**Background**

A supplier of drives and axes sells online and through distributors to builders of small machines: dispensers, pick-and-place heads, light robots. It needs a 200 W AC servo motor with a built-in encoder, driven by the supplier's own 200 V amplifier. Motors travel singly by parcel. Most returns are for dirty connectors and failed encoders.

**Goals**

- 0.637 N m continuous at 3,000 rpm, 2.23 N m peak, 6,000 rpm at most.
- Angle to 13 bits per turn, over a serial line.
- Shaft load of 245 N across, 5 mm from the tip, together with 74 N along either way; 20,000 hours of bearing life at rated speed.
- Connectors arrive clean.
- The repair bench can change the encoder's electronics without pulling the rotor.
- Factory cost of 45 euros or less at 60,000 motors a year.

**Constraints**

- Machine face: 60 mm square flange, pilot 50 h7 x 3, four M5 screws on a 70 mm circle. Plain shaft 14 h6, reaching 30 mm from the mounting face, for a clamp coupling.
- At most 90 mm behind the mounting face, 50 mm from shaft axis to highest point without cables, and 1 kg.
- Continuous rating holds at 40 °C, bolted to an aluminium plate of 250 x 250 x 6 mm.
- IP65 with cables fitted, except where the shaft comes out.
- Separate cables plug in from outside. The power cable has six cores, two of them for the brake of a sister model. The encoder cable carries 5 V, 0 V, one data pair and a screen.
- The maker is an electric-motor factory. Its tool room builds moulds with one slide at most, and its final assembly line has no soldering.

---

**What the shaft load asks**

The coupling and the machine face are given, so I start with the side load. 245 N acts 25 mm ahead of the mounting face. I put the front bearing's middle 5 mm behind that face and the rear one's 49 mm behind it. The front bearing then carries 245 x 74/44 = 412 N and the rear one 167 N.

With thrust and preload added, the front bearing sees about 0.45 kN. A 6002 is rated at about 5.6 kN, which gives (5.6/0.45)³ million turns, or 11,000 hours at 3,000 rpm. That misses 20,000. A 6202, rated at about 7.7 kN, gives 28,000 hours. It is 35 mm across and fits inside the 50 mm pilot, so its front end can reach past the mounting face. A 6000, rated at about 4.6 kN, is ample for the rear's 167 N.

The front bearing is the fixed one. It sits against a lip, with a bevelled circlip behind it that takes up 0.1 mm either way. The rear outer ring slides, pushed forward with 36 N by a wave washer, because aluminium and steel grow differently. The shaft is C45. In the front bearing it sees 245 N x 30 mm = 7.35 N m, or 22 MPa at 15 mm diameter. Even tripled by a notch, that is well under C45's 250 MPa or so in fatigue. The coupling sets the shaft's size, not strength.

**Torque inside a 60 mm square**

A 56 mm stator leaves 2 mm of frame at the middle of each side. I choose twelve slots and eight poles, a 36 mm bore and a 21.5 mm stack.

The stator could be a one-piece ring or twelve separate teeth. In a ring, the winding needle must pass a 1.6 mm slot opening and keep a lane free. A lane 1.5 mm wide and 4.8 deep takes 7 of the slot's 28 mm². Separate teeth are wound in the open, and 86 turns of 0.355 mm wire lie in layers: 8.5 mm² of copper in 14 mm² for each coil side. I take the separate teeth, closed into a ring by tongue and groove.

Four coils in series make a phase. I estimate 0.435 N m/A cold. When hot that becomes 0.65 N m at 1.6 A and 2.28 N m at 5.8 A. At 6,000 rpm the back EMF is 0.435 x 628/√3 = 158 V, under the amplifier's 200 V.

The rotor carries sixteen neodymium magnets in two rows. Cogging repeats every 15 degrees with these slots and poles, so the rows stand 7.5 degrees apart. The magnet flats sit half that angle off the keying tab, and one pack is turned over, so a single lamination serves both rows. A stainless sleeve 0.2 mm thick holds the magnets. At 6,000 rpm it sees about 8 MPa and leaves a 0.5 mm air gap.

A motor takes 516 stator sheets, 31 million a year, which calls for a progressive die that locks them into packs. The four sheets at each pack end are narrower, so that the moulded insulator's skirt can reach behind the slot liner.

**Getting the heat out**

A phase has 344 turns of about 65 mm, roughly 3.9 ohms. At 1.6 A and 130 °C the three phases lose about 43 W. Epoxy fills the space round the coils, and the frame is shrunk on the stator.

I consider casting frame and front bracket in one piece. An extruded 6063 frame conducts about twice as well as die-cast A380, and it needs no deep drafted bore. So the frame is a sawn length of extrusion, bored and turned. The fit is 0.09 mm on 56, which stretches the frame to about 110 MPa on average, half its yield. At the corner recesses the wall is only 1.65 mm and sees more; that peak must be worked out before release.

The two brackets are A380 die castings, machined only where other parts fit. Milled from bar, they would spend the cost target on machine time. In steel, the three shells would gain about 0.34 kg and pass the 1 kg limit. Four M3 x 50 screws clamp the three shells together and have 4.5 mm of thread in the front bracket. The outline is recessed at the corners, which leaves an M5 cap screw's head 1 mm of room.

**Knowing the angle**

A bought encoder with its own bearings and coupling is about 35 mm long. Behind a bracket that ends at 57.5 mm it would break the 90 mm limit, and it costs too much. An optical disc on the motor's shaft is short, but it needs clean assembly and close centring.

I use an 8 mm magnet poled across its diameter, in a brass hub on the shaft's end, read by a chip on a small board. The magnet's face is 2.4 mm from the board, which leaves about 1 mm over the chip. A drawn steel cup keeps stray fields out. The price is accuracy: the bare sensor may be out by a degree, and one count is 0.044 degrees. Each motor is therefore turned against a reference encoder, and its error curve is stored on the board.

The board sits on a moulded carrier with three screws at uneven angles. For repair, cover, shield and board come off from behind, and the rotor stays in.

**Sockets, seals and a line without solder**

Round screw connectors with six power contacts stand about 25 mm above the body, 55 mm from the axis. I make two low moulded sockets instead. The power socket is sunk flush into the rear bracket. Its pins stand 3 mm apart, with barriers that give at least 3.9 mm of creepage. Its three phase tails plug straight into a receptacle on a ring-shaped board, potted behind the coils. The encoder socket stands on the cover, and its wires end in a small plug. All soldering is thus done on subassemblies.

A soft cap and a strip of tape cover the sockets in transit. The cover is glass-filled PBT. All its sideways features are on the socket's side, so one slide forms them.

Both spigots carry 1 mm O-rings squeezed by a fifth. The cover has a gasket squeezed from 1.5 to 1.2 mm, the encoder socket an O-ring, and the power socket sealant.

**Order of assembly**

The teeth are wound, closed into a ring, shrunk into the frame, joined to the ring board and potted. The rotor is built with its rear bearing and encoder hub, then pressed into the front bracket's bearing. The stator is guided over it on a fixture, because the magnets pull. The rear bracket follows, with the power socket waiting 5 mm proud in its window. Once the frame screws are tight, the socket is pressed home and connects the phases. Magnet, carrier, board, shield and cover close the motor.

**Against the brief**

- Continuous and peak torque: to be tested. The estimates are only 2 % above the targets. That leaves 0.013 N m of rated torque for iron and bearing drag; if drag works out higher, the stack must grow.
- 6,000 rpm on 200 V: to be tested; 158 V of back EMF leaves room at light load.
- Continuous rating at 40 °C on the plate: to be tested. There is no thermal sensor in the winding, so the amplifier must guard it.
- 13 bits over a serial line: to be tested after calibration. The board's circuit isn't drawn yet and has to be designed. A new board needs calibration too, so the repair bench needs a reference encoder.
- Shaft load and bearing life: met by calculation for fatigue, 28,000 hours against 20,000. Grease life in the hot front bearing isn't shown and has to be calculated. A push of 74 N toward the motor overcomes the washer's 36 N, so the shaft then moves back by the front bearing's own play.
- Machine face and shaft end: met; the pilot is 49.975 to 50 mm (h7), the shaft 13.989 to 14 mm (h6).
- Length behind the face: met, 80 of 90 mm. Height from the axis: met, 42 of 50 mm with the cap on. Mass: met, 0.9 of 1 kg.
- IP65: to be tested once the cable plugs, which aren't in the model yet, are designed. Only the bearing's shield guards the shaft opening, so the motor shouldn't stand shaft-up under coolant.
- Clean connectors: to be tested in parcels.
- Encoder repair: met. The power socket is bonded in and the winding potted, so neither is a repair item.
- Cables: met, with six power pins and five signal pins.
- One slide and no soldering on the final line: met.
- 45 euros: not costed; parts and labour must be summed before release. The die-cast brackets, the extruded frame and the magnetic encoder serve it.

design.py (build123d, millimetres) builds the pieces and their assembly, and ends with product, the parts list, where each made piece names the folder of its shop programs. Its other words: bodies: what moves as one, the first standing still; joins: how the copies of a body hold; joints: a tree, each at 0 in the pose drawn; flexible: thin and springy; cables: drawn only; order: each copy with the way it comes from, and how far; show: about six seconds of the product at work; stands: false if it is held, hung or bolted down; mounted: what a wall, door or bench holds; part_of: the larger machine; in_place: wound, tied or threaded where it sits; yearly: how many are made in a year; spec: the ratings, loads, sizes and flows of such a product; drives: what moves each axis; tools: tool points with their payload; tolerances: datums, sizes and fits that matter, by piece. Part 1 of 2:

FILE: design.py
"""AC servo motor, 200 W, 200 V, 60 mm flange, with a 13-bit serial encoder.

Pieces on the motor's axis are drawn with Z along the shaft, toward its tip, and Y upward.
A station (..._AT) is a place along that axis, measured from the mounting face.
"""

import math

from build123d import *


# ---------------------------------------------------------------- body
SQUARE = 60
FLAT = 39  # what the corner recesses leave of each side
RECESS_R = 5  # room for an M5 cap screw's head and its key
BODY_LENGTH = 80
DRAFT = 1  # outer faces of castings and mouldings
CORE_DRAFT = 2  # inner faces of the castings
PIN_DRAFT = 0.6  # cored holes
LEAD_IN = 0.3
TAP_DRILL = {2: 1.6, 2.5: 2.05, 3: 2.5}
M3_CLEAR = 3.4
SCREW_OUT, SCREW_ASIDE = 26.8, 16.5  # the screws in the corners, from the axis
FRAME_SCREWS = [(-SCREW_OUT, SCREW_ASIDE), (SCREW_ASIDE, SCREW_OUT), (SCREW_OUT, -SCREW_ASIDE), (-SCREW_ASIDE, -SCREW_OUT)]
COVER_SCREWS = [(-x, y) for x, y in FRAME_SCREWS]
NOTCH_R = 3.5  # round a frame screw's head

# ---------------------------------------------------------------- front bracket
# Mates with the standard face of a 60 mm servo: pilot 50 h7 x 3, four M5 on a circle of 70.
FLANGE_T, FLANGE_R = 6, 4.5
BOLT_CIRCLE, BOLT_HOLE, BOLT_SINK = 70, 5.5, 6.5
PILOT_D, PILOT_H = 49.99, 3
PILOT_BAND, PILOT_RUN_OUT = [-0.015, 0.01], 0.04  # 50 h7
LIP_D, LIP_T = 26, 2.5
FRONT_LENGTH = 9.5
BRACKET_EDGE_R = 1.5
THREAD_SINK = 3.6
FRONT_BEARING = (15, 35, 11)  # 6202: bore, outside, width
FRONT_BEARING_AT = PILOT_H - LIP_T - FRONT_BEARING[2]
FRONT_SEAT_D = 35.02  # retaining compound keeps the outer ring from creeping
CIRCLIP_D, CIRCLIP_T, CIRCLIP_GROOVE_D = 37, 1.5, 37.8  # as fitted, the ring stands short of the groove's floor
BEVEL, BEVEL_FROM_D = 15, 34.6  # ring and groove wedge the bearing on the lip, and take up 0.1 either way
FRONT_HUB_D, FRONT_HUB_END = 41, -13.3
FRONT_FLOOR = -2.5  # of the pocket between hub and spigot
RIB_T, FRONT_RIBS, FRONT_RIB_H = 2, 8, 5
CAST_FILLET = 1.2
SPIGOT_H, SPIGOT_WALL, SPIGOT_PLAY = 2.7, 2.1, 0.03  # behind the front bracket and behind the frame
CORD, GLAND_W, GLAND_DEPTH = 1, 1.3, 0.8  # the spigots' O-rings, squeezed by a fifth, and their grooves
GLAND_AT, SEAL_LEAD_IN = 0.4, 0.6  # the ring lies past the bore's long lead-in

# ---------------------------------------------------------------- stator frame
FRAME_LENGTH, FRAME_EDGE_R = 33.5, 1
FRAME_AT = -FRONT_LENGTH
STATOR_D, STEP_BORE = 56, 52  # the stator goes in from the front, and stops on the step between the two
PLUG_SCREW_X, PLUG_SCREW_FROM_END = 9, 1.7  # blind M2 holes for the power plug, in the thick wall behind the step
PLUG_THREAD, PLUG_HOLE = 3.8, 4.4  # 3 of full thread after the tap's lead

# ---------------------------------------------------------------- rear bracket
REAR_AT = FRAME_AT - FRAME_LENGTH
REAR_LENGTH, REAR_PARTING, NOTCH_FLOOR = 14.5, -8.5, -11
REAR_BEARING = (10, 26, 8)  # 6000
REAR_BEARING_AT = -53
REAR_SEAT_D = 26.02  # the outer ring slides
WAVE_OD, WAVE_ID, WAVE_T, WAVE_H = 25.6, 20.4, 0.3, 1.4  # three waves, 2.3 high when free; 36 N and 930 MPa as fitted
REGISTER_DEPTH, REAR_ROOM_D = SPIGOT_H + 0.3, 52.6  # takes the frame's spigot; the cast wall stands clear of the potting
REAR_SEAT_FLOOR = REAR_BEARING_AT - WAVE_H - REAR_AT
REAR_HUB_D, REAR_HUB_END, REAR_FLOOR, REAR_RIB_H = 31.6, -1.5, -11, 2.5
SHAFT_HOLE = 13  # passes over the encoder hub
CARRIER_SEAT_D, CARRIER_SEAT_DEPTH = 39.2, 0.8
BOARD_SCREW_R, BOARD_SCREW_ANGLES = 15.3, (35, 145, 270)  # uneven, so that the encoder fits one way only
LUG_D, LUG_END, BOARD_THREAD, BOARD_HOLE = 4.8, -5.5, 5.3, 6.2
SHIELD_SCREWS, SHIELD_BOSS_END = [(-24, 0), (24, 0)], -9.5
EARTH_SCREW, EARTH_BOSS_D, EARTH_BOSS_END = (21, -6.6), 6.5, -9  # left bare
COVER_THREAD, COVER_HOLE = 9, 10.5

# ---------------------------------------------------------------- encoder cover
ENCODER_AT = REAR_AT - REAR_LENGTH
GASKET_T, GASKET_GAP = 1.5, 1.2  # squeezed by a fifth
COVER_AT = ENCODER_AT - GASKET_GAP
COVER_LENGTH = BODY_LENGTH + COVER_AT
COVER_EDGE_R, COVER_END_R, COVER_DRAFT = 2, 0.8, 0.6
COVER_NOTCH_CORNER, COVER_NOTCH_R, COVER_NOTCH_DEPTH = (12, 23.3), 3.3, 5.5
COVER_WALL, COVER_BORE, COVER_BAY, COVER_FLOOR_R = 2, 53, 22, 0.6
COVER_POCKET, COVER_POCKET_D = (16, 26), 3.6  # cores out the corners that have no screw
SHORT_POCKET = 12  # the one under the pedestal stops short of the socket's screw
COVER_SCREW_HOLE = 3.5  # at its wide end
STOP_D, STOP_PLAY = 5.8, 0.1  # feet that locate the gasket and limit its squeeze
GASKET_WEB, GASKET_BORE, GASKET_BAY = 3.1, 49.6, 18
PEDESTAL_X, PEDESTAL_AT, PEDESTAL_H = 6.5, -70, 3
LEAD_HOLE = 8  # passes the encoder lead's plug
PILOT_HOLE, PILOT_DEPTH, PILOT_RIB = 1.9, 7.6, (4.6, 3.8)  # for 2.2 mm tapping screws; the rib's width and height
KEY_POCKET_D, PEDESTAL_POCKET_D = 2.2, 1.5  # in the pedestal's other two corners; only the first takes the socket's peg
REBATE, REBATE_H = 0.45, 1.1  # round the pedestal's top, for the cap's bead

# ---------------------------------------------------------------- stator
SLOTS, SHEET, SHEETS, END_SHEETS = 12, 0.5, 43, 4  # a pack has four narrower sheets at each end
STACK = SHEET * SHEETS  # the die counts sheets to this height within 0.25; the pack's front end is free
STACK_FRONT = -18
STACK_AT = STACK_FRONT - STACK
STACK_MIDDLE = STACK_AT + STACK / 2
STATOR_BORE, SHRINK_FIT = 36, 0.09  # the frame goes on at 140 C; a third of the fit is lost when the motor is hot
TOOTH_W, TIP_W, TIP_Y, SLOT_IN, SLOT_OUT = 5, 7.8, 18.4, 19.3, 24.5
TONGUE_AT_R, TONGUE_R, TONGUE_PLAY = 26.7, 0.5, 0.05
STATOR_PEGS, STATOR_PEG_D, PEG_H = [(0, 21.9), (0, 26.4)], 1.2, 0.25  # half-shears, which lock each sheet into the next
PEG_FIT = 0.01  # a pit is so much narrower than a peg
SKIRT_T, SKIRT_H = 0.8, 1.9  # the insulator reaches behind the liner, where the end sheets leave it room
END_TIP_W, END_TIP_Y, END_SLOT_IN = 6.4, 18.2, 18.7
LINER_T, LINER_GAP = 0.2, 0.05  # polyester film round each side of a coil; its flap's distance from the middle of the slot
LINER_CUFF, LINER_PLAY = 2.5, 0.3  # outer leg and flap stand out past the iron; the back lies between the saddles
SADDLE_T, SADDLE_R, PEG_PLAY = 0.9, 0.8, 0.1
CHEEK_IN_R, INNER_CHEEK_H, CHEEK_H, CHEEK_R, CHEEK_HALF_W = 18.15, 3.7, 5.2, 25.7, 4.5
CHEEK_T = 0.9  # the outer cheek's back is flat, so that a gate's vestige of 0.5 passes the frame's step
WIRE_SLOT = 2  # leads the wire from its pin down to the first layer
# 86 turns of wire, 0.392 at most over its enamel, lie in eight layers (12, 11, 12, 11, 12, 11, 10, 7); a side has room for 90.
FRONT_HEAD, REAR_HEAD = (2.4, 3.6), (2.8, 3.8)  # over the saddle, at the inner and the outer cheek; the layers cross at the rear
TERMINAL_X, TERMINAL_Y, TERMINAL_D, TERMINAL_OUT = 3, 18.7, 0.6, 0.6  # two pins in each rear insulator
TERMINAL_FIT = 0.005  # light, so that the cheek doesn't split; barbs hold the pin until the resin does
WRAP_D, WRAP_H = 1.3, 1.2  # three turns of a coil's end round its pin
RESIN_SET_BACK, RESIN_OVER_HEAD, RESIN_OVER_BOARD = 0.1, 0.7, 1.1  # from the bore; over the front heads; over the board's rear face
RESIN_STEP, RESIN_REAR_BORE = (21, 4.3), 33.6  # radius and height of the step that clears the front hub
RING_BOARD_D, RING_BOARD_BORE, BOARD_T = 50.6, 35, 1
RING_BOARD_AT = STACK_AT - CHEEK_H - BOARD_T
RESIN_AT = RING_BOARD_AT - RESIN_OVER_BOARD
TERMINAL_HOLE = 1
FIRST_COILS = {"U": 1, "V": 2, "W": 3}  # coil 0 is the top one

# ---------------------------------------------------------------- rotor
# The shaft end mates with a 14 mm clamp coupling: 14 h6 x 30, centre hole DIN 332 A 2.
SHAFT_D, SHAFT_OUT, SHAFT_CHAMFER, SHAFT_STEP_AT = 13.995, 30, 0.7, 2
SHAFT_BAND, SHAFT_RUN_OUT = [-0.006, 0.005], 0.02  # 14 h6
CENTRE_D, CENTRE_CONE, CENTRE_DEPTH = 2, 4.25, 4.5
FRONT_FIT, REAR_FIT = 0.011, 0.004  # m5 in the front bearing, whose fit carries the thrust, k5 in the rear one
CORE_FIT = 0.05  # of the ground seat in laminations and discs
CORE_BORE_BAND = [-0.026, 0.026]  # their punched bores are tight on it at both limits
KEYWAY_W, KEYWAY_FLOOR, KEY_PLAY = 3, 6.85, 0.1  # a tab in each lamination and disc lies in it
COLLAR_D, CORE_BORE, REAR_COLLAR_D, NECK_D = 19.4, 16, 13, 9
NECK_AT, HUB_AT, SHAFT_END = -53.5, -57.5, -61.3
POLES, SKEW = 8, 7.5  # the poles stand half the skew off the tab, and the rear pack is turned over
PACK_SHEETS, ROTOR_PEG_R, ROTOR_PEG_D, ROTOR_PEGS = 22, 11.2, 2, 4
PACK = SHEET * PACK_SHEETS
CORE_FLAT, CORE_NIB_R = 14.2, 15.7  # from the axis
MAGNET_W, MAGNET_T, MAGNET_EDGE, MAGNET_PLAY = 11, 3, 1.2, 0.1
MAGNET_LENGTH = PACK - 0.4
MAGNET_R = CORE_FLAT + MAGNET_T
DISC_T, PEG_CLEAR, SLEEVE_T = 1, 2.4, 0.2  # putty on the discs balances the rotor
SLEEVE_R, DISC_PLAY = MAGNET_R + 0.1, 0.05  # room for the glue over magnets and discs

# ---------------------------------------------------------------- encoder
HUB_D, HUB_LENGTH, HUB_BORE, HUB_FIT = 12, 7.3, 6, 0.024  # pressed on; the brass stays tight in its reamed H7 bore when hot
TARGET_D, TARGET_T, TARGET_PLAY = 8, 3, 0.1  # about 43 mT at the sensor, which takes 35 to 70
CARRIER_D, CARRIER_WALL, CARRIER_H, CARRIER_BOSS_D, M2_CLEAR = 39, 1.8, 10.5, 5, 2.4
CARRIER_AT = ENCODER_AT + CARRIER_SEAT_DEPTH
ENCODER_BOARD_D, ENCODER_BOARD_PLAY, BOARD_SCREW_HOLE = 36, 0.15, 2.2
ENCODER_BOARD_AT = CARRIER_AT - CARRIER_H - BOARD_T
HEADER_Y, HEADER = -8, (7, 3, 4.7)  # Molex Pico-Clasp, 5 ways, upright
PLUG, PLUG_NOSE_T, PLUG_OUT, PLUG_PITCH, PLUG_GRIP = (6, 2.8, 5), 1.9, 1.6, 1, 0.04
SHIELD_T, SHIELD_BORE, SHIELD_H, SHIELD_NOSE_R, SHIELD_FOOT_R = 0.5, 40, 16, 2, 1.4
SHIELD_RIM_D, EAR_W, EAR_REACH, SHIELD_WINDOW = 45.4, 7, 26.7, (11, 6)

# ---------------------------------------------------------------- sockets
PIN_D, PIN_OUT, PIN_POINT, PIN_COLLAR_D, PIN_COLLAR_H = 1.1, 4.4, 0.2, 1.5, 0.5
PIN_HOLE, PIN_TAIL_D, PIN_TAIL = 1, 0.9, 7  # the tail passes the hole freely
PIN_SHANK_D, PIN_KNURL = PIN_HOLE + 0.01, 2  # before knurling; the crests rise 0.06, and bite without splitting the socket
POWER_AT = -50.3
POWER_RIM, POWER_RIM_T, POWER_BODY, POWER_DEPTH = (24, 7.6), 1.2, (21, 5.6), 7
POWER_WALL, POWER_FLOOR, POWER_PITCH, POWER_R, SEALANT = 1.1, 2, 3, 1.7, 0.1
BARRIER_T, BARRIER_H = 0.9, 1.2  # between the power pins on both sides of the floor, for a creepage path of 3.9 at least
POWER_PINS = [(POWER_PITCH * (k - 2.5), 0) for k in range(6)]  # U, V, W, two spare, earth
PHASE_X = [x for x, _ in POWER_PINS[:len(FIRST_COILS)]]
RECEPTACLE_TOP, RECEPTACLE, RECEPTACLE_FOOT = 21.5, (9.4, 4.7, 5.2), 1.6  # on the connection board; the phase pins' tails plug into it
RECEPTACLE_LEG_Y, RECEPTACLE_BORE_DEPTH, RECEPTACLE_FUNNEL = 20.7, 4.1, 0.45
PLATE, PLATE_T, PLATE_R = (20.4, 13.4), 2.5, 2.5
PLATE_SCREWS = [(s * (PLATE[0] / 2 - PLATE_R), s * (PLATE[1] / 2 - PLATE_R)) for s in (-1, 1)]
PLATE_CORNERS = [(-x, y) for x, y in PLATE_SCREWS]
SHROUD, SHROUD_H, SHROUD_WALL, SHROUD_R = (16, 10), 5, 1.1, 2
SHROUD_KEY_X, SHROUD_KEY = 1.5, (1.2, 1)  # a rib up to the rim stops a reversed plug 0.6 over the pins
KEY_PEG_D, KEY_PEG_H = 1.9, 1.5  # the socket seats on its pedestal one way only
POSTS, POST_D, INSERT_D, INSERT_L = [(-5.5, 2.5), (5.5, -2.5)], 5, 3, 3  # M2, for the encoder plug
NECK_H, NECK_WALL, NECK_PLAY = 1.5, 0.8, 0.15
SOCKET_RING_D, SOCKET_CORD, SOCKET_GLAND_D, SOCKET_GLAND_DEPTH = 8, 1.5, 11.6, 1.15
SIGNAL_PINS = [(-2.2, -1), (-1.1, 1), (0, -1), (1.1, 1), (2.2, -1)]  # 5 V, data +, 0 V, data -, screen
CAP_WALL, CAP_GRIP, CAP_SKIRT_H, CAP_WAIST_H, CAP_H = 0.9, 0.1, 3.6, 5.8, 9
CAP_TOP, CAP_R, CAP_TOP_R = (19.4, 13.2), 3.2, 1.8
CAP_BEAD, CAP_BEAD_H = 0.4, 1  # hooks under the socket's plate
TAPE_AT, TAPE_W, TAPE_T, TAPE_WRAP = -49.6, 9.5, 0.2, 80
TAB_FROM, TAB_R, TAB_RISE, TAB_LENGTH = 13, 4, 75, 0.5

# ---------------------------------------------------------------- leads
LEAD_D, LEAD_R, LEAD_END_Y = 1.3, 24, 18.8  # AWG 20, for earth; its bow lets the socket stand 5 proud
WIRE_D, WIRE_AT, WIRE_BEND, WIRE_LOOP_R = 0.6, -76.8, 2.4, 7  # AWG 30; they loop behind the shield

# ---------------------------------------------------------------- bought parts
PAN_HEADS = {2: (4, 1.6), 2.2: (4.2, 1.8), 3: (5.6, 2.4)}  # across, high
CAP_HEAD, FRAME_SCREW_LENGTH = (5.5, 3), 50
LOCK_WASHER_BORE, LOCK_WASHER_D, LOCK_WASHER_T = 3.1, 5.6, 1
BEARING_SHIELD_DEPTH, BEARING_FACE = 0.4, 2  # the shields lie below the outer ring's face, which is so wide
TAG_T, TAG_EYE_AT, TAG_ANGLE = 0.3, 10.5, 95


# ================================================================ shared sketches
def polar(radius, degrees):
    return radius * math.cos(math.radians(degrees)), radius * math.sin(math.radians(degrees))


def lean(height, degrees):
    """How far a drafted face moves over that height."""
    return abs(height) * math.tan(math.radians(degrees))


def tapered(sketch, height, degrees, plane=Plane.XY):
    """The sketch drawn out from the plane, up or down, with its sides leaning in by the draft."""
    solids = []
    for face in sketch.faces():
        with BuildPart() as block:
            extrude(face, amount=height, dir=(0, 0, 1))
            draft(block.faces().filter_by(Plane.XY, reverse=True), Plane.XY, math.copysign(degrees, height))
        solids += block.solids()
    return plane * Part(solids)


def circles(places, diameter):
    with BuildSketch() as sketch:
        with Locations(*places):
            Circle(diameter / 2)
    return sketch.sketch


def rounded(size, radius, centre=(0, 0)):
    with BuildSketch() as sketch:
        with Locations(centre):
            RectangleRounded(*size, radius)
    return sketch.sketch


def body_outline(edge_r):
    """The square with four recessed corners that all shells share."""
    with BuildSketch() as outline:
        Rectangle(SQUARE, SQUARE)
        with GridLocations(SQUARE, SQUARE, 2, 2):
            RectangleRounded(SQUARE - FLAT, SQUARE - FLAT, RECESS_R, mode=Mode.SUBTRACT)
        fillet([v for v in outline.vertices() if max(abs(v.X), abs(v.Y)) > SQUARE / 2 - 0.01], edge_r)
    return outline.sketch


def half_section(points, corners=(), radius=0):
    """A section to revolve about Z, from (radius, z) points; the corners named get a fillet."""
    with BuildSketch() as section:
        add(Face(Wire.make_polygon(points)))
        if corners:
            fillet([section.vertices().sort_by_distance(p)[0] for p in corners], radius)
    return Plane.XZ * section.sketch


def open_notches(screws, corner, radius):
    """Notches that open the body's corners round these screws. corner: the notch's inner corner, (aside, out)."""
    with BuildSketch() as notches:
        for x, y in screws:
            u, v = corner if abs(x) < abs(y) else corner[::-1]
            with Locations((math.copysign(u + FLAT / 6, x), math.copysign(v + FLAT / 6, y))):
                RectangleRounded(FLAT / 3, FLAT / 3, radius)
    return notches.sketch


def bayed_circle(diameter, across, bay, radius):
    """A circle with a bay toward each of the body's flat sides."""
    with BuildSketch() as outline:
        Circle(diameter / 2)
        Rectangle(across, bay)
        Rectangle(bay, across)
        fillet(outline.vertices(), radius)
    return outline.sketch


def spigot_profile(face):
    """From the root rearward: O-ring groove, register, lead-in."""
    r, floor = (STATOR_D - SPIGOT_PLAY) / 2, STATOR_D / 2 - GLAND_DEPTH
    groove = [(r, GLAND_AT), (floor, GLAND_AT), (floor, GLAND_AT + GLAND_W), (r, GLAND_AT + GLAND_W)]
    steps = [(r, 0), *groove, (r, SPIGOT_H - LEAD_IN), (r - LEAD_IN, SPIGOT_H)]
    return [(x, face - z) for x, z in steps]


def register_profile(floor):
    """The bore that takes a spigot and its O-ring, from its mouth at z = 0."""
    return [(STATOR_D / 2 + LEAD_IN, 0), (STATOR_D / 2, -SEAL_LEAD_IN), (STATOR_D / 2, floor)]


def bevel_width(diameter):
    """The circlip's thickness, and its groove's width, at that diameter."""
    return CIRCLIP_T - lean((diameter - BEVEL_FROM_D) / 2, BEVEL)


# ================================================================ shells
FRONT_SPIGOT = spigot_profile(-FRONT_LENGTH)
PILOT = [(PILOT_D / 2 - LEAD_IN, PILOT_H), (PILOT_D / 2, PILOT_H - LEAD_IN), (PILOT_D / 2, 0)]
FRONT_BORE = [(FRONT_SEAT_D / 2 + LEAD_IN, FRONT_HUB_END), (FRONT_SEAT_D / 2, FRONT_HUB_END + LEAD_IN),
              (FRONT_SEAT_D / 2, PILOT_H - LIP_T), (LIP_D / 2, PILOT_H - LIP_T), (LIP_D / 2, PILOT_H)]
GROOVE_FLANK = [(d / 2, FRONT_BEARING_AT - bevel_width(d)) for d in (BEVEL_FROM_D, CIRCLIP_GROOVE_D)]
GROOVE_RELIEF = 0.2  # the groove reaches under the bearing, so that the ring bears on it and not on the flank


def front_pocket(past=1):
    """The ribbed pocket that the die's core leaves between hub and spigot."""
    inner, outer, end = FRONT_HUB_D / 2, STATOR_D / 2 - SPIGOT_WALL, FRONT_HUB_END - past
    out, down = lean(past, CORE_DRAFT), lean(FRONT_HUB_END - FRONT_FLOOR, CORE_DRAFT)
    floor = [(inner + down, FRONT_FLOOR), (outer - down, FRONT_FLOOR)]
    with BuildPart() as pocket:
        revolve(half_section([(inner - out, end), *floor, (outer + out, end)], floor, CAST_FILLET), Axis.Z)
        with BuildSketch(mode=Mode.PRIVATE) as ribs:
            with PolarLocations((inner + outer) / 2, FRONT_RIBS):
                Rectangle(2 * (outer - inner), RIB_T + 2 * lean(FRONT_RIB_H, CORE_DRAFT))
        add(tapered(ribs.sketch, -FRONT_RIB_H, CORE_DRAFT, Plane.XY.offset(FRONT_FLOOR)), mode=Mode.SUBTRACT)
    return pocket.part


def front_block(stock=0):
    """Flange and body of the front bracket, drafted from the mounting face."""
    with BuildPart() as block:
        add(tapered(rounded((SQUARE, SQUARE), FLANGE_R), -FLANGE_T, DRAFT))
        add(tapered(body_outline(BRACKET_EDGE_R), -FRONT_LENGTH - stock, DRAFT))
    return block.part


def make_front_bracket():
    with BuildPart() as bracket:
        add(front_block())
        hub = [(FRONT_HUB_D / 2 + 1, -FRONT_LENGTH - SPIGOT_H), (FRONT_HUB_D / 2 + 1, FRONT_HUB_END), (0, FRONT_HUB_END)]
        revolve(half_section([(0, PILOT_H), *PILOT, *FRONT_SPIGOT, *hub]), Axis.Z)
        add(front_pocket(), mode=Mode.SUBTRACT)
        revolve(half_section([(0, FRONT_HUB_END), *FRONT_BORE, (0, PILOT_H)]), Axis.Z, mode=Mode.SUBTRACT)
        groove = [*GROOVE_FLANK, *[(r, FRONT_BEARING_AT + GROOVE_RELIEF) for r, _ in reversed(GROOVE_FLANK)]]
        revolve(half_section(groove), Axis.Z, mode=Mode.SUBTRACT)
        with PolarLocations(BOLT_CIRCLE / 2, 4, 45):
            CounterSinkHole(BOLT_HOLE / 2, BOLT_SINK / 2, FLANGE_T + 1, 90)
        with Locations(*FRAME_SCREWS):
            CounterSinkHole(3 / 2, THREAD_SINK / 2, FRONT_LENGTH + 1, 90)  # M3
    return bracket.part


STATOR_STOP, FRAME_END = STACK_AT - FRAME_AT, -FRAME_LENGTH - SPIGOT_H
FRAME_BORE = [*register_profile(STATOR_STOP), (STEP_BORE / 2 + LEAD_IN, STATOR_STOP), (STEP_BORE / 2, STATOR_STOP - LEAD_IN), (STEP_BORE / 2, FRAME_END)]
FRAME_SPIGOT = spigot_profile(-FRAME_LENGTH)


def frame_section(bore):
    """The extruded section; a void in all eight corners keeps its walls even."""
    with BuildSketch() as section:
        add(body_outline(FRAME_EDGE_R))
        Circle(bore / 2, mode=Mode.SUBTRACT)
        with Locations(*FRAME_SCREWS, *COVER_SCREWS):
            Circle(M3_CLEAR / 2, mode=Mode.SUBTRACT)
    return section.sketch


def top_plane(x, z, height=SQUARE / 2):
    """A plane on top of the body: its x runs across the motor, its y toward the rear."""
    return Plane(origin=(x, height, z), x_dir=(1, 0, 0), z_dir=(0, 1, 0))


def make_stator_frame():
    with BuildPart() as frame:
        extrude(frame_section(STEP_BORE - 1), amount=-FRAME_LENGTH)
        revolve(half_section([(0, -FRAME_LENGTH), *FRAME_SPIGOT, (0, FRAME_END)]), Axis.Z)
        revolve(half_section([(0, 0), *FRAME_BORE, (0, FRAME_END)]), Axis.Z, mode=Mode.SUBTRACT)
        with Locations(top_plane(0, PLUG_SCREW_FROM_END - FRAME_LENGTH)):
            with GridLocations(2 * PLUG_SCREW_X, 0, 2, 1):
                Hole(2 / 2, PLUG_THREAD)  # M2
                Hole(TAP_DRILL[2] / 2, PLUG_HOLE)
    return frame.part


REAR_REGISTER = [*register_profile(-REGISTER_DEPTH), (REAR_ROOM_D / 2 - 1, -REGISTER_DEPTH)]
REAR_BORE = [(REAR_SEAT_D / 2 + LEAD_IN, REAR_HUB_END), (REAR_SEAT_D / 2, REAR_HUB_END - LEAD_IN), (REAR_SEAT_D / 2, REAR_SEAT_FLOOR),
             (SHAFT_HOLE / 2, REAR_SEAT_FLOOR), (SHAFT_HOLE / 2, CARRIER_SEAT_DEPTH - REAR_LENGTH)]
CARRIER_SEAT = [(CARRIER_SEAT_D / 2, CARRIER_SEAT_DEPTH - REAR_LENGTH), (CARRIER_SEAT_D / 2, LEAD_IN - REAR_LENGTH), (CARRIER_SEAT_D / 2 + LEAD_IN, -REAR_LENGTH)]
BOARD_SCREWS = [polar(BOARD_SCREW_R, a) for a in BOARD_SCREW_ANGLES]


def rear_block(stock=0):
    """Body of the rear bracket, drafted both ways from its parting line, with the notches for the screws' heads."""
    with BuildPart() as block:
        for end in (stock, -REAR_LENGTH - stock):
            add(tapered(body_outline(BRACKET_EDGE_R), end - REAR_PARTING, DRAFT, Plane.XY.offset(REAR_PARTING)))
        notches = open_notches(FRAME_SCREWS, (SCREW_ASIDE - NOTCH_R, SCREW_OUT - NOTCH_R), NOTCH_R)
        add(tapered(notches, NOTCH_FLOOR + REAR_LENGTH + 1, CORE_DRAFT, Plane.XY.offset(-REAR_LENGTH - 1)), mode=Mode.SUBTRACT)
    return block.part


def rear_room(stock=0):
    """The room that the die's core leaves round the bearing hub, its lugs, ribs and bosses."""
    hub, wall, end = REAR_HUB_D / 2, REAR_ROOM_D / 2, 1
    floor = [(hub + lean(REAR_FLOOR - REAR_HUB_END, CORE_DRAFT), REAR_FLOOR), (wall - lean(REGISTER_DEPTH + REAR_FLOOR, CORE_DRAFT), REAR_FLOOR)]
    section = [(0, end), (0, REAR_HUB_END + stock), (hub - lean(stock, CORE_DRAFT), REAR_HUB_END + stock), *floor, (wall + lean(REGISTER_DEPTH + end, CORE_DRAFT), end)]
    with BuildPart() as room:
        revolve(half_section(section, floor, CAST_FILLET), Axis.Z)
        for places, d, top in ((BOARD_SCREWS, LUG_D, LUG_END), (SHIELD_SCREWS, LUG_D, SHIELD_BOSS_END), ([EARTH_SCREW], EARTH_BOSS_D, EARTH_BOSS_END)):
            feet = circles(places, d + 2 * lean(top - REAR_FLOOR, CORE_DRAFT))
            add(tapered(feet, top - REAR_FLOOR, CORE_DRAFT, Plane.XY.offset(REAR_FLOOR)), mode=Mode.SUBTRACT)
        with BuildSketch(mode=Mode.PRIVATE) as ribs:
            with Locations(*[Rot(Z=a) * Pos(hub, 0) for a in BOARD_SCREW_ANGLES]):
                Rectangle(wall - hub + 1, RIB_T, align=(Align.MIN, Align.CENTER))
        add(tapered(ribs.sketch, REAR_RIB_H, CORE_DRAFT, Plane.XY.offset(REAR_FLOOR)), mode=Mode.SUBTRACT)
    return room.part


def make_rear_bracket():
    rear_face = Plane(origin=(0, 0, -REAR_LENGTH), x_dir=(1, 0, 0), z_dir=(0, 0, -1))
    with BuildPart() as bracket:
        add(rear_block())
        add(rear_room(), mode=Mode.SUBTRACT)
        revolve(half_section([*REAR_REGISTER, (REAR_REGISTER[-1][0], 0)]), Axis.Z, mode=Mode.SUBTRACT)
        revolve(half_section([(0, REAR_HUB_END), *REAR_BORE, *CARRIER_SEAT, (0, -REAR_LENGTH)]), Axis.Z, mode=Mode.SUBTRACT)
        with Locations(rear_face):
            with Locations(*[(x, -y) for x, y in FRAME_SCREWS]):
                Hole(M3_CLEAR / 2)
            with Locations(*[(x, -y) for x, y in COVER_SCREWS]):
                Hole(3 / 2, COVER_THREAD)  # M3
                Hole(TAP_DRILL[3] / 2, COVER_HOLE)
            with Locations(*[(x, -y, -CARRIER_SEAT_DEPTH) for x, y in BOARD_SCREWS]):
                Hole(2 / 2, BOARD_THREAD)  # M2
                Hole(TAP_DRILL[2] / 2, BOARD_HOLE)
            with Locations(*SHIELD_SCREWS):
                Hole(2 / 2, REAR_LENGTH + SHIELD_BOSS_END)  # M2
            with Locations((EARTH_SCREW[0], -EARTH_SCREW[1])):
                Hole(3 / 2, REAR_LENGTH + EARTH_BOSS_END)  # M3
        for (length, width), depth in ((POWER_RIM, POWER_RIM_T), (POWER_BODY, POWER_DEPTH)):
            with BuildSketch(top_plane(0, POWER_AT - REAR_AT)):
                RectangleRounded(length + 2 * SEALANT, width + 2 * SEALANT, POWER_R + SEALANT)
            extrude(amount=-depth, mode=Mode.SUBTRACT)
    return bracket.part


COVER_SEAT = COVER_NOTCH_DEPTH - COVER_LENGTH  # where the cover screws' heads bear


def cover_skin():
    """The cover's outside, with the notches for its screws."""
    with BuildPart() as skin:
        add(tapered(body_outline(COVER_EDGE_R), -COVER_LENGTH, COVER_DRAFT))
        fillet(skin.faces().sort_by(Axis.Z)[0].edges(), COVER_END_R)
        notches = open_notches(COVER_SCREWS, COVER_NOTCH_CORNER, COVER_NOTCH_R)
        add(tapered(notches, COVER_NOTCH_DEPTH, DRAFT, Plane.XY.offset(-COVER_LENGTH)), mode=Mode.SUBTRACT)
    return skin.part


def cover_room():
    """The cover's inside, less the walls round the notches and a rib under the socket's inner screw."""
    depth = COVER_LENGTH - COVER_WALL
    floor = Plane.XY.offset(-depth)
    with BuildPart() as room:
        add(tapered(bayed_circle(COVER_BORE, SQUARE - 2 * COVER_WALL, COVER_BAY, 1.5), -depth, COVER_DRAFT))
        fillet(room.faces().sort_by(Axis.Z)[0].edges(), COVER_FLOOR_R)
        walls = open_notches(COVER_SCREWS, [c - COVER_WALL for c in COVER_NOTCH_CORNER], COVER_NOTCH_R + COVER_WALL)
        add(tapered(walls, COVER_NOTCH_DEPTH, DRAFT, floor), mode=Mode.SUBTRACT)
        rib = rounded((PILOT_RIB[0], 2 * PILOT_RIB[1]), 1, (PEDESTAL_X + PLATE_SCREWS[0][0], SQUARE / 2 - COVER_WALL))
        add(tapered(rib, depth - 2 * COVER_WALL, COVER_DRAFT, floor), mode=Mode.SUBTRACT)
    return room.part


def make_encoder_cover():
    seat = top_plane(PEDESTAL_X, PEDESTAL_AT - COVER_AT, SQUARE / 2 + PEDESTAL_H)
    with BuildPart() as cover:
        add(cover_skin())
        add(tapered(rounded(PLATE, PLATE_R), PEDESTAL_H + 1 - REBATE_H, DRAFT, seat.offset(-PEDESTAL_H - 1)))
        add(tapered(rounded([size - 2 * REBATE for size in PLATE], PLATE_R - REBATE), REBATE_H, DRAFT, seat.offset(-REBATE_H)))
        add(tapered(circles(COVER_SCREWS, STOP_D), GASKET_GAP, DRAFT))
        add(cover_room(), mode=Mode.SUBTRACT)
        add(tapered(circles(COVER_SCREWS, COVER_SCREW_HOLE), COVER_SEAT - GASKET_GAP, PIN_DRAFT, Plane.XY.offset(GASKET_GAP)), mode=Mode.SUBTRACT)
        for turns, depth in (([0], SHORT_POCKET), ([90, 180, 270], COVER_LENGTH - COVER_WALL)):
            pockets = circles([Rot(Z=turn) * Pos(*COVER_POCKET) for turn in turns], COVER_POCKET_D)
            add(tapered(pockets, -depth, PIN_DRAFT), mode=Mode.SUBTRACT)
        add(tapered(circles([(0, 0)], LEAD_HOLE), -PEDESTAL_H - 2 * COVER_WALL, DRAFT, seat), mode=Mode.SUBTRACT)
        with Locations(seat):
            Cone(LEAD_HOLE / 2 - LEAD_IN, LEAD_HOLE / 2 + LEAD_IN, 2 * LEAD_IN, align=(Align.CENTER, Align.CENTER, Align.MAX), mode=Mode.SUBTRACT)
        add(tapered(circles(PLATE_SCREWS, PILOT_HOLE), -PILOT_DEPTH, PIN_DRAFT, seat), mode=Mode.SUBTRACT)
        for place, diameter in zip(PLATE_CORNERS, (KEY_POCKET_D, PEDESTAL_POCKET_D)):
            add(tapered(circles([place], diameter), -PEDESTAL_H, DRAFT, seat), mode=Mode.SUBTRACT)
    return cover.part


def gasket_outline():
    with BuildSketch() as outline:
        add(body_outline(COVER_EDGE_R))
        for screws, r in ((FRAME_SCREWS, NOTCH_R), (COVER_SCREWS, STOP_D / 2 + STOP_PLAY)):
            add(open_notches(screws, (SCREW_ASIDE - r, SCREW_OUT - r), r), mode=Mode.SUBTRACT)
        add(bayed_circle(GASKET_BORE, SQUARE - 2 * GASKET_WEB, GASKET_BAY, 1), mode=Mode.SUBTRACT)
    return outline.sketch


def make_cover_gasket():
    with BuildPart() as gasket:
        extrude(gasket_outline(), amount=GASKET_T)
    return gasket.part


# ================================================================ rotor
DISC_FRONT, DISC_REAR = STACK_MIDDLE + PACK + DISC_T, STACK_MIDDLE - PACK - DISC_T
CORE_END = DISC_REAR - 1
REAR_SHOULDER = REAR_BEARING_AT + REAR_BEARING[2]
# From the tip backward: diameter and station at which each length ends.
SHAFT_STEPS = [(SHAFT_D, SHAFT_STEP_AT), (FRONT_BEARING[0] + FRONT_FIT, FRONT_BEARING_AT), (COLLAR_D, DISC_FRONT), (CORE_BORE + CORE_FIT, CORE_END),
               (REAR_COLLAR_D, REAR_SHOULDER), (REAR_BEARING[0] + REAR_FIT, NECK_AT), (NECK_D, HUB_AT), (HUB_BORE + HUB_FIT, SHAFT_END)]


def shaft_profile():
    """(radius, z) from tip to rear end, with a chamfer on the open corner of each step."""
    points = [(SHAFT_D / 2 - SHAFT_CHAMFER, SHAFT_OUT), (SHAFT_D / 2, SHAFT_OUT - SHAFT_CHAMFER)]
    for (d, z), (following, _) in zip(SHAFT_STEPS, SHAFT_STEPS[1:] + [(0, None)]):
        a, b = d / 2, following / 2
        if abs(b - a) < 2 * LEAD_IN:  # a low step is all chamfer
            points += [(a, z + max(a - b, 0)), (b, z - max(b - a, 0))]
        else:
            points += [(a, z), (b - LEAD_IN, z), (b, z - LEAD_IN)] if b > a else [(a, z + LEAD_IN), (a - LEAD_IN, z), (b, z)]
    return points[:-1]


def centre_hole(face, way):
    """From the drill's point out to the mouth of the 60 degree cone."""
    r, mouth = CENTRE_D / 2, CENTRE_CONE / 2
    return [(x, face + way * z) for x, z in ((0, CENTRE_DEPTH), (r, CENTRE_DEPTH - lean(r, 31)), (r, lean(mouth - r, 60)), (mouth, 0))]


def make_shaft():
    with BuildPart() as shaft:
        revolve(half_section([*centre_hole(SHAFT_OUT, -1), *shaft_profile(), *centre_hole(SHAFT_END, 1)[::-1]]), Axis.Z)
        with BuildSketch(top_plane(0, 0, KEYWAY_FLOOR)):
            SlotCenterPoint((0, -(DISC_FRONT + CORE_END) / 2), (0, -DISC_FRONT), KEYWAY_W)
        extrude(amount=COLLAR_D / 2, mode=Mode.SUBTRACT)
    return shaft.part


ROTOR_PEG_PLACES = [polar(ROTOR_PEG_R, 360 / ROTOR_PEGS * (k + 0.5)) for k in range(ROTOR_PEGS)]


def keyed_bore():
    """The bore of laminations and discs, with the tab for the shaft's keyway."""
    with BuildSketch() as bore:
        Circle(CORE_BORE / 2)
        with Locations((0, KEYWAY_FLOOR + 2 * KEY_PLAY)):
            RectangleRounded(KEYWAY_W - KEY_PLAY, KEYWAY_W, SHEET / 2, align=(Align.CENTER, Align.MIN), mode=Mode.SUBTRACT)
    return bore.sketch


def rotor_outline():
    """Eight flats for the magnets, with a nib between each two."""
    with BuildSketch() as outline:
        Circle(CORE_NIB_R)
        with PolarLocations(CORE_FLAT, POLES, SKEW / 2):
            Rectangle(MAGNET_T, MAGNET_W + MAGNET_PLAY, align=(Align.MIN, Align.CENTER), mode=Mode.SUBTRACT)
        add(keyed_bore(), mode=Mode.SUBTRACT)
    return outline.sketch


def interlocked_sheet(outline, pegs, peg_d):
    """A lamination with half-shears: a peg on top, a pit underneath."""
    with BuildPart() as lamination:
        extrude(outline, amount=SHEET, dir=(0, 0, 1))
        extrude(circles(pegs, peg_d), amount=SHEET + PEG_H)
        extrude(circles(pegs, peg_d - PEG_FIT), amount=PEG_H, mode=Mode.SUBTRACT)
    return lamination.part


def make_rotor_lamination():
    return interlocked_sheet(rotor_outline(), ROTOR_PEG_PLACES, ROTOR_PEG_D)


def make_rotor_magnet():
    """Loaf-shaped, for a sinusoidal field; it stands on its flat, at its distance from the axis."""
    edge, half = CORE_FLAT + MAGNET_EDGE, MAGNET_W / 2
    with BuildPart() as magnet:
        with BuildSketch():
            with BuildLine():
                Polyline((edge, half), (CORE_FLAT, half), (CORE_FLAT, -half), (edge, -half))
                ThreePointArc((edge, -half), (MAGNET_R, 0), (edge, half))
            make_face()
        extrude(amount=MAGNET_LENGTH / 2, both=True)
    return magnet.part


def make_balance_disc():
    """Its holes clear the pegs of the pack's last sheet."""
    with BuildPart() as disc:
        with BuildSketch():
            Circle(SLEEVE_R - DISC_PLAY)
            add(keyed_bore(), mode=Mode.SUBTRACT)
            with Locations(*ROTOR_PEG_PLACES):
                Circle(PEG_CLEAR / 2, mode=Mode.SUBTRACT)
        extrude(amount=DISC_T)
    return disc.part


def make_rotor_sleeve():
    with BuildPart() as sleeve:
        with BuildSketch():
            Circle(SLEEVE_R + SLEEVE_T)
            Circle(SLEEVE_R, mode=Mode.SUBTRACT)
        extrude(amount=DISC_FRONT - DISC_REAR)
    return sleeve.part


# ================================================================ stator
HALF_PITCH = 180 / SLOTS


def wedge(radius):
    """One tooth's share of the stator, about +Y."""
    with BuildSketch() as share:
        Polygon((0, 0), polar(2 * radius, 90 - HALF_PITCH), polar(2 * radius, 90 + HALF_PITCH), align=None)
        Circle(radius, mode=Mode.INTERSECT)
    return share.sketch


def both_sides(points):
    """A polygon beside the tooth, and its mirror image."""
    with BuildSketch() as pair:
        Polygon(*points, align=None)
        mirror(about=Plane.YZ)
    return pair.sketch


def slot_half_width(y, gap=LINER_GAP + LINER_T):
    """From the tooth's middle to a line that stands so far off the slot's middle; without a gap named, to the coil's edge."""
    return lean(y, HALF_PITCH) - gap / math.cos(math.radians(HALF_PITCH))


COIL_IN, COIL_OUT, COIL_SIDE = SLOT_IN + LINER_T, SLOT_OUT - LINER_T, TOOTH_W / 2 + LINER_T
# The edge of the iron, from the yoke to the tooth's tip: in the middle of a pack, and at its ends.
SLOT_EDGE = [(CHEEK_HALF_W, SLOT_OUT), (TOOTH_W / 2, SLOT_OUT), (TOOTH_W / 2, SLOT_IN), (TIP_W / 2, TIP_Y)]
END_SLOT_EDGE = [(CHEEK_HALF_W, SLOT_OUT), (CHEEK_HALF_W, SLOT_OUT + SKIRT_T), (TOOTH_W / 2 - SKIRT_T, SLOT_OUT + SKIRT_T),
                 (TOOTH_W / 2 - SKIRT_T, END_SLOT_IN), (END_TIP_W / 2, END_TIP_Y)]


def segment_outline(edge):
    """Yoke, tooth and tip; the tongue on one edge of the yoke lies in the next segment's groove."""
    with BuildSketch() as outline:
        add(wedge((STATOR_D + SHRINK_FIT) / 2))
        Circle(STATOR_BORE / 2, mode=Mode.SUBTRACT)
        add(both_sides([(edge[-1][0], 0), (STATOR_D / 2, 0), (STATOR_D / 2, SLOT_OUT), *edge]), mode=Mode.SUBTRACT)
        with Locations(polar(TONGUE_AT_R, 90 + HALF_PITCH)):
            Circle(TONGUE_R)
        with Locations(polar(TONGUE_AT_R, 90 - HALF_PITCH)):
            Circle(TONGUE_R + TONGUE_PLAY, mode=Mode.SUBTRACT)
    return outline.sketch


def make_stator_lamination():
    return interlocked_sheet(segment_outline(SLOT_EDGE), STATOR_PEGS, STATOR_PEG_D)


def make_end_lamination():
    return interlocked_sheet(segment_outline(END_SLOT_EDGE), STATOR_PEGS, STATOR_PEG_D)


TERMINALS = [(side * TERMINAL_X, TERMINAL_Y) for side in (1, -1)]  # a coil's start and finish


def cheek_outlines():
    """The inner and the outer wall between which the coil's head lies."""
    with BuildSketch() as inner:
        Polygon(*[(side * slot_half_width(y), y) for side, y in ((1, CHEEK_IN_R - 1), (1, COIL_IN), (-1, COIL_IN), (-1, CHEEK_IN_R - 1))], align=None)
        Circle(CHEEK_IN_R, mode=Mode.SUBTRACT)
    with BuildSketch() as outer:
        Circle(CHEEK_R)
        with Locations((0, SLOT_OUT)):
            Rectangle(2 * CHEEK_HALF_W, CHEEK_T, align=(Align.CENTER, Align.MIN), mode=Mode.INTERSECT)
    return inner.sketch, outer.sketch


def skirt_outline():
    """Lines both slots between iron and liner, and clips over the tooth's tip."""
    return both_sides([*END_SLOT_EDGE, *[(slot_half_width(y), y) for y in (END_TIP_Y, SLOT_IN)], SLOT_EDGE[2], SLOT_EDGE[1]])


def make_insulator():
    """Sits on an end of the pack at z = 0. Only the rear one gets pins; the pit in the front one takes a peg."""
    with BuildPart() as insulator:
        with BuildSketch(Plane.XZ.offset(-SLOT_IN)) as saddle:
            Rectangle(2 * COIL_SIDE, SADDLE_T, align=(Align.CENTER, Align.MIN))
            fillet(saddle.vertices().group_by(Axis.Y)[-1], SADDLE_R)
        extrude(amount=SLOT_IN - SLOT_OUT - LINER_T)
        for cheek, height in zip(cheek_outlines(), (INNER_CHEEK_H, CHEEK_H)):
            add(tapered(cheek, height, PIN_DRAFT))
        extrude(skirt_outline(), amount=SKIRT_H, dir=(0, 0, -1))
        slot = rounded((WIRE_SLOT, 2 * WIRE_SLOT), LEAD_IN, (0, TERMINAL_Y))
        add(tapered(slot, SADDLE_T - INNER_CHEEK_H, DRAFT, Plane.XY.offset(INNER_CHEEK_H)), mode=Mode.SUBTRACT)
        extrude(circles(STATOR_PEGS[:1], STATOR_PEG_D + 2 * PEG_PLAY), amount=PEG_H + PEG_PLAY / 2, mode=Mode.SUBTRACT)
        with Locations(*[(*place, INNER_CHEEK_H) for place in TERMINALS]):
            Hole((TERMINAL_D - TERMINAL_FIT) / 2, INNER_CHEEK_H - SADDLE_T)
    return insulator.part


# The liner's outer face: inner leg, back, outer leg, and the flap that parts the coil from its neighbour.
LINER_FACE = [(slot_half_width(SLOT_IN, LINER_GAP), SLOT_IN), (TOOTH_W / 2, SLOT_IN), (TOOTH_W / 2, SLOT_OUT),
              (slot_half_width(SLOT_OUT, LINER_GAP), SLOT_OUT), (slot_half_width(COIL_IN + LINER_GAP, LINER_GAP), COIL_IN + LINER_GAP)]
CUFF_FROM = COIL_SIDE + 2 * LINER_T  # where the outer leg begins to stand out


def liner_section():
    across = polar(LINER_T, -HALF_PITCH)
    inside = [(LINER_FACE[-1][0] - across[0], LINER_FACE[-1][1] - across[1]), (slot_half_width(COIL_OUT), COIL_OUT),
              (COIL_SIDE, COIL_OUT), (COIL_SIDE, COIL_IN), (LINER_FACE[0][0], COIL_IN)]
    with BuildSketch() as section:
        Polygon(*reversed(LINER_FACE + inside), align=None)
        for corners, radius in ((inside, LINER_T), (LINER_FACE, 2 * LINER_T)):
            fillet([section.vertices().sort_by_distance(p)[0] for p in corners[1:-1]], radius)
    return section.sketch


def make_slot_liner():
    """Film folded round one side of a coil; about the middle of the stack."""
    # The flap stands open for winding, and is folded over afterwards; it is drawn and made as folded
    with BuildPart() as liner:
        extrude(liner_section(), amount=(STACK - LINER_PLAY) / 2, both=True)
        with BuildSketch():
            add(liner_section())
            with Locations((CUFF_FROM, COIL_IN + LINER_GAP / 2)):
                Rectangle(TIP_W, TIP_W, align=Align.MIN, mode=Mode.INTERSECT)
        extrude(amount=STACK / 2 + LINER_CUFF, both=True)
    return liner.part


ENDS = [Pos(Z=STACK / 2), Pos(Z=-STACK / 2) * Rot(Y=180)]  # where the front and the rear insulator sit, about the middle of the stack


def coil_form():
    """The outside of a coil, about the middle of the stack."""
    with BuildPart() as form:
        for y, front, rear in zip((COIL_IN, COIL_OUT), FRONT_HEAD, REAR_HEAD):
            with BuildSketch(Plane.XZ.offset(-y)):
                with Locations((0, (front - rear) / 2)):
                    RectangleRounded(2 * slot_half_width(y), STACK + 2 * SADDLE_T + front + rear, slot_half_width(y) - COIL_SIDE + SADDLE_R)
        loft()
    return form.part


def coil_ends():
    """Start and finish, wound round the terminal pins."""
    with BuildPart() as ends:
        with BuildSketch(Plane.XY.offset(-STACK / 2 - INNER_CHEEK_H)):
            with Locations(*TERMINALS):
                Circle(WRAP_D / 2)
        extrude(amount=-WRAP_H)
        for x, y in TERMINALS:  # each runs over the cheek into the head
            with BuildSketch(Plane.XY.offset(-STACK / 2 - INNER_CHEEK_H)):
                with Locations((x - math.copysign(TERMINAL_D / 2, x), y)):
                    Rectangle(2 * LINER_T, 2 * WRAP_D, align=(Align.CENTER, Align.MIN))
            extrude(amount=-2 * LINER_T)
    return ends.part


def make_coil():
    # 86 turns of 0.355 mm wire, drawn as one body
    with BuildPart() as coil:
        add(coil_form())
        with BuildSketch(Plane.XZ):
            RectangleRounded(2 * COIL_SIDE, STACK + 2 * SADDLE_T, SADDLE_R)
        extrude(amount=-STATOR_D / 2, mode=Mode.SUBTRACT)
        for (x, y), cuff in (((COIL_SIDE, COIL_IN), 0), ((COIL_SIDE, COIL_OUT), 0), ((slot_half_width(COIL_OUT), COIL_OUT), LINER_CUFF)):
            extrude(circles([(x, y), (-x, y)], 2.6 * LINER_T), amount=STACK / 2 + cuff, both=True, mode=Mode.SUBTRACT)  # room for the liner's folds
        add(coil_ends())
        with Locations(*TERMINALS):
            Cylinder(TERMINAL_D / 2, 2 * STACK, mode=Mode.SUBTRACT)
    return coil.part


def terminal(coil, side):
    """Where the pin of a coil's start (side 1) or finish (side -1) passes the connection board."""
    return polar(math.hypot(TERMINAL_X, TERMINAL_Y), 360 / SLOTS * coil + math.degrees(math.atan2(TERMINAL_Y, side * TERMINAL_X)))


RECEPTACLE_LEGS = [(x, RECEPTACLE_LEG_Y) for x in PHASE_X]


def make_connection_board():
    """Lies on the outer cheeks, located by the terminal pins."""
    with BuildPart() as board:
        with BuildSketch():
            Circle(RING_BOARD_D / 2)
            Circle(RING_BOARD_BORE / 2, mode=Mode.SUBTRACT)
            with Locations(*[terminal(k, side) for k in range(SLOTS) for side in (1, -1)], *RECEPTACLE_LEGS):
                Circle(TERMINAL_HOLE / 2, mode=Mode.SUBTRACT)
        extrude(amount=BOARD_T)
    return board.part

def make_stator_resin():
    """Buries the coils' heads, the pins and the board, and shuts the slots; about the middle of the stack."""
    # What soaks into the slots, between the turns and behind the liners, is left undrawn
    end, bore, board, rear = STACK / 2, STATOR_BORE / 2 + RESIN_SET_BACK, RING_BOARD_AT - STACK_MIDDLE, RESIN_AT - STACK_MIDDLE
    front, step = end + SADDLE_T + FRONT_HEAD[1] + RESIN_OVER_HEAD, end + RESIN_STEP[1]
    section = [(bore, step), (RESIN_STEP[0], step), (RESIN_STEP[0] + front - step, front), (STATOR_D / 2, front), (STATOR_D / 2, end),
               (STEP_BORE / 2, end), (STEP_BORE / 2, board), (STEP_BORE / 2 + rear - board, rear),
               (RESIN_REAR_BORE / 2, rear), (RESIN_REAR_BORE / 2, board + 2 * BOARD_T), (bore, -end - INNER_CHEEK_H + BOARD_T)]
    tip = [(0, 0), (TIP_W / 2, 0), (TIP_W / 2, END_TIP_Y), *[(slot_half_width(y), y) for y in (END_TIP_Y, COIL_IN)], (0, COIL_IN)]
    cuffs = [(0, COIL_IN), (slot_half_width(COIL_IN, LINER_GAP), COIL_IN), LINER_FACE[3], (0, SLOT_OUT)]
    with BuildPart() as tooth:
        extrude(both_sides(tip), amount=end, both=True)
        extrude(both_sides(cuffs), amount=end + LINER_CUFF, both=True)
        extrude(circles(STATOR_PEGS[1:], STATOR_PEG_D), amount=end + PEG_H)
        with Locations(*ENDS):
            for cheek, height in zip(cheek_outlines(), (INNER_CHEEK_H, CHEEK_H)):
                add(extrude(cheek, amount=height, dir=(0, 0, 1), mode=Mode.PRIVATE))
        add(coil_form())
        add(coil_ends())
        with Locations(*[(*place, -end - INNER_CHEEK_H) for place in TERMINALS]):
            Cylinder(TERMINAL_D / 2, CHEEK_H - INNER_CHEEK_H + BOARD_T + TERMINAL_OUT, align=(Align.CENTER, Align.CENTER, Align.MAX))
    with BuildPart() as resin:
        revolve(half_section(section), Axis.Z)
        with BuildSketch():
            Circle(STATOR_D)
            RegularPolygon(SLOT_IN, SLOTS, major_radius=False, rotation=HALF_PITCH, mode=Mode.SUBTRACT)
        extrude(amount=end, both=True, mode=Mode.SUBTRACT)
        with BuildSketch(Plane.XY.offset(board)):
            Circle(RING_BOARD_D / 2)
            Circle(RING_BOARD_BORE / 2, mode=Mode.SUBTRACT)
        extrude(amount=BOARD_T, mode=Mode.SUBTRACT)
        with Locations((0, 0, board)):
            add(make_receptacle(), mode=Mode.SUBTRACT)
        with PolarLocations(0, SLOTS):
            add(tooth.part, mode=Mode.SUBTRACT)
    return resin.part


# ================================================================ encoder
HUB_BORE_PROFILE = [(HUB_BORE / 2 + LEAD_IN, 0), (HUB_BORE / 2, -LEAD_IN), (HUB_BORE / 2, TARGET_T - HUB_LENGTH),
                    ((TARGET_D + TARGET_PLAY) / 2, TARGET_T - HUB_LENGTH), ((TARGET_D + TARGET_PLAY) / 2, LEAD_IN - HUB_LENGTH), ((TARGET_D + TARGET_PLAY) / 2 + LEAD_IN, -HUB_LENGTH)]


def make_encoder_hub():
    with BuildPart() as hub:
        with BuildSketch():
            Circle(HUB_D / 2)
        extrude(amount=-HUB_LENGTH)
        chamfer(hub.edges().filter_by(GeomType.CIRCLE), LEAD_IN)
        revolve(half_section([(0, 0), *HUB_BORE_PROFILE, (0, -HUB_LENGTH)]), Axis.Z, mode=Mode.SUBTRACT)
    return hub.part


def carrier_skin():
    return tapered(circles([(0, 0)], CARRIER_D), -CARRIER_H - BOARD_T, PIN_DRAFT)


def make_board_carrier():
    """Stands in its seat at z = 0; the board lies on three posts and a ledge, inside the rim."""
    seat = Plane.XY.offset(-CARRIER_H)
    with BuildPart() as carrier:
        add(carrier_skin())
        add(tapered(circles([(0, 0)], CARRIER_D - 2 * CARRIER_WALL), -CARRIER_H, PIN_DRAFT), mode=Mode.SUBTRACT)
        mouth = ENCODER_BOARD_D + 2 * (ENCODER_BOARD_PLAY + lean(BOARD_T, CORE_DRAFT))
        add(tapered(circles([(0, 0)], mouth), BOARD_T, CORE_DRAFT, seat.offset(-BOARD_T)), mode=Mode.SUBTRACT)
        with BuildSketch(mode=Mode.PRIVATE) as posts:
            with Locations(*[Rot(Z=a) * Pos(BOARD_SCREW_R, 0) for a in BOARD_SCREW_ANGLES]):
                Circle(CARRIER_BOSS_D / 2)
                Rectangle(CARRIER_D / 2 - CARRIER_WALL / 2 - BOARD_SCREW_R, CARRIER_BOSS_D, align=(Align.MIN, Align.CENTER))
        add(tapered(posts.sketch, CARRIER_H, PIN_DRAFT, seat))
        add(tapered(circles(BOARD_SCREWS, M2_CLEAR + 0.1), -CARRIER_H, PIN_DRAFT), mode=Mode.SUBTRACT)
    return carrier.part


def make_encoder_board():
    """The sensor is on top, in the middle, and faces the magnet; the header is underneath."""
    with BuildPart() as board:
        with BuildSketch():
            Circle(ENCODER_BOARD_D / 2)
            with Locations(*BOARD_SCREWS):
                Circle(BOARD_SCREW_HOLE / 2, mode=Mode.SUBTRACT)
        extrude(amount=BOARD_T)
    return board.part


def shield_cup(reach, inset=0):
    """The drawn cup's outside with a flange out to reach, or with an inset its inside."""
    r = SHIELD_BORE / 2 + SHIELD_T - inset
    with BuildSketch() as section:
        Polygon((0, inset - SHIELD_H), (r, inset - SHIELD_H), (r, inset - SHIELD_T), (reach, inset - SHIELD_T), (reach, 1), (0, 1), align=None)
        fillet(section.vertices().sort_by_distance((r, inset - SHIELD_H))[0], SHIELD_NOSE_R + SHIELD_T - inset)
        fillet(section.vertices().sort_by_distance((r, inset - SHIELD_T))[0], SHIELD_FOOT_R + inset)
    with BuildPart() as cup:
        revolve(Plane.XZ * section.sketch, Axis.Z)
    return cup.part


def make_shield():
    with BuildPart() as shield:
        add(shield_cup(SQUARE / 2))
        add(shield_cup(SQUARE, SHIELD_T), mode=Mode.SUBTRACT)
        with BuildSketch() as rim:
            Circle(SHIELD_RIM_D / 2)
            SlotOverall(2 * EAR_REACH, EAR_W)
            fillet(rim.vertices().filter_by(lambda v: abs(math.hypot(v.X, v.Y) - SHIELD_RIM_D / 2) < 0.01), 0.5)
            with Locations(*SHIELD_SCREWS):
                Circle(M2_CLEAR / 2, mode=Mode.SUBTRACT)
            with Locations((0, HEADER_Y)):
                RectangleRounded(*SHIELD_WINDOW, 1, mode=Mode.SUBTRACT)
        extrude(amount=-SHIELD_H, mode=Mode.INTERSECT)
    return shield.part


# ================================================================ sockets
PIN_PROFILE = [(0, -PIN_TAIL), (PIN_TAIL_D / 2 - PIN_POINT, -PIN_TAIL), (PIN_TAIL_D / 2, PIN_POINT - PIN_TAIL), (PIN_TAIL_D / 2, -PIN_KNURL - PIN_POINT),
               (PIN_SHANK_D / 2, -PIN_KNURL), (PIN_SHANK_D / 2, 0), (PIN_COLLAR_D / 2, 0), (PIN_COLLAR_D / 2, PIN_COLLAR_H), (PIN_D / 2, PIN_COLLAR_H),
               (PIN_D / 2, PIN_OUT - 2 * PIN_POINT), (PIN_D / 2 - PIN_POINT, PIN_OUT), (0, PIN_OUT)]


def make_contact_pin():
    """Its collar rests on the socket's floor at z = 0; the tail plugs into a receptacle, or takes a soldered wire."""
    with BuildPart() as pin:
        revolve(half_section(PIN_PROFILE), Axis.Z)
    return pin.part


def barriers(length):
    """One between each two power pins."""
    with BuildSketch() as walls:
        with GridLocations(POWER_PITCH, 0, len(POWER_PINS) - 1, 1):
            Rectangle(BARRIER_T, length)
    return walls.sketch


def power_room():
    """The plug's room, with its barriers, and a key so that the plug goes in one way only."""
    size = [s - 2 * POWER_WALL for s in POWER_BODY]
    with BuildSketch() as room:
        RectangleRounded(*size, POWER_R - POWER_WALL)
        with Locations((POWER_PITCH, size[1] / 2)):
            RectangleRounded(POWER_PITCH / 2, POWER_PITCH / 2, 0.4, mode=Mode.SUBTRACT)
    with BuildPart() as hollow:
        add(tapered(room.sketch, POWER_FLOOR - POWER_DEPTH, PIN_DRAFT))
        add(tapered(barriers(POWER_BODY[1]), BARRIER_H, DRAFT, Plane.XY.offset(POWER_FLOOR - POWER_DEPTH)), mode=Mode.SUBTRACT)
    return hollow.part
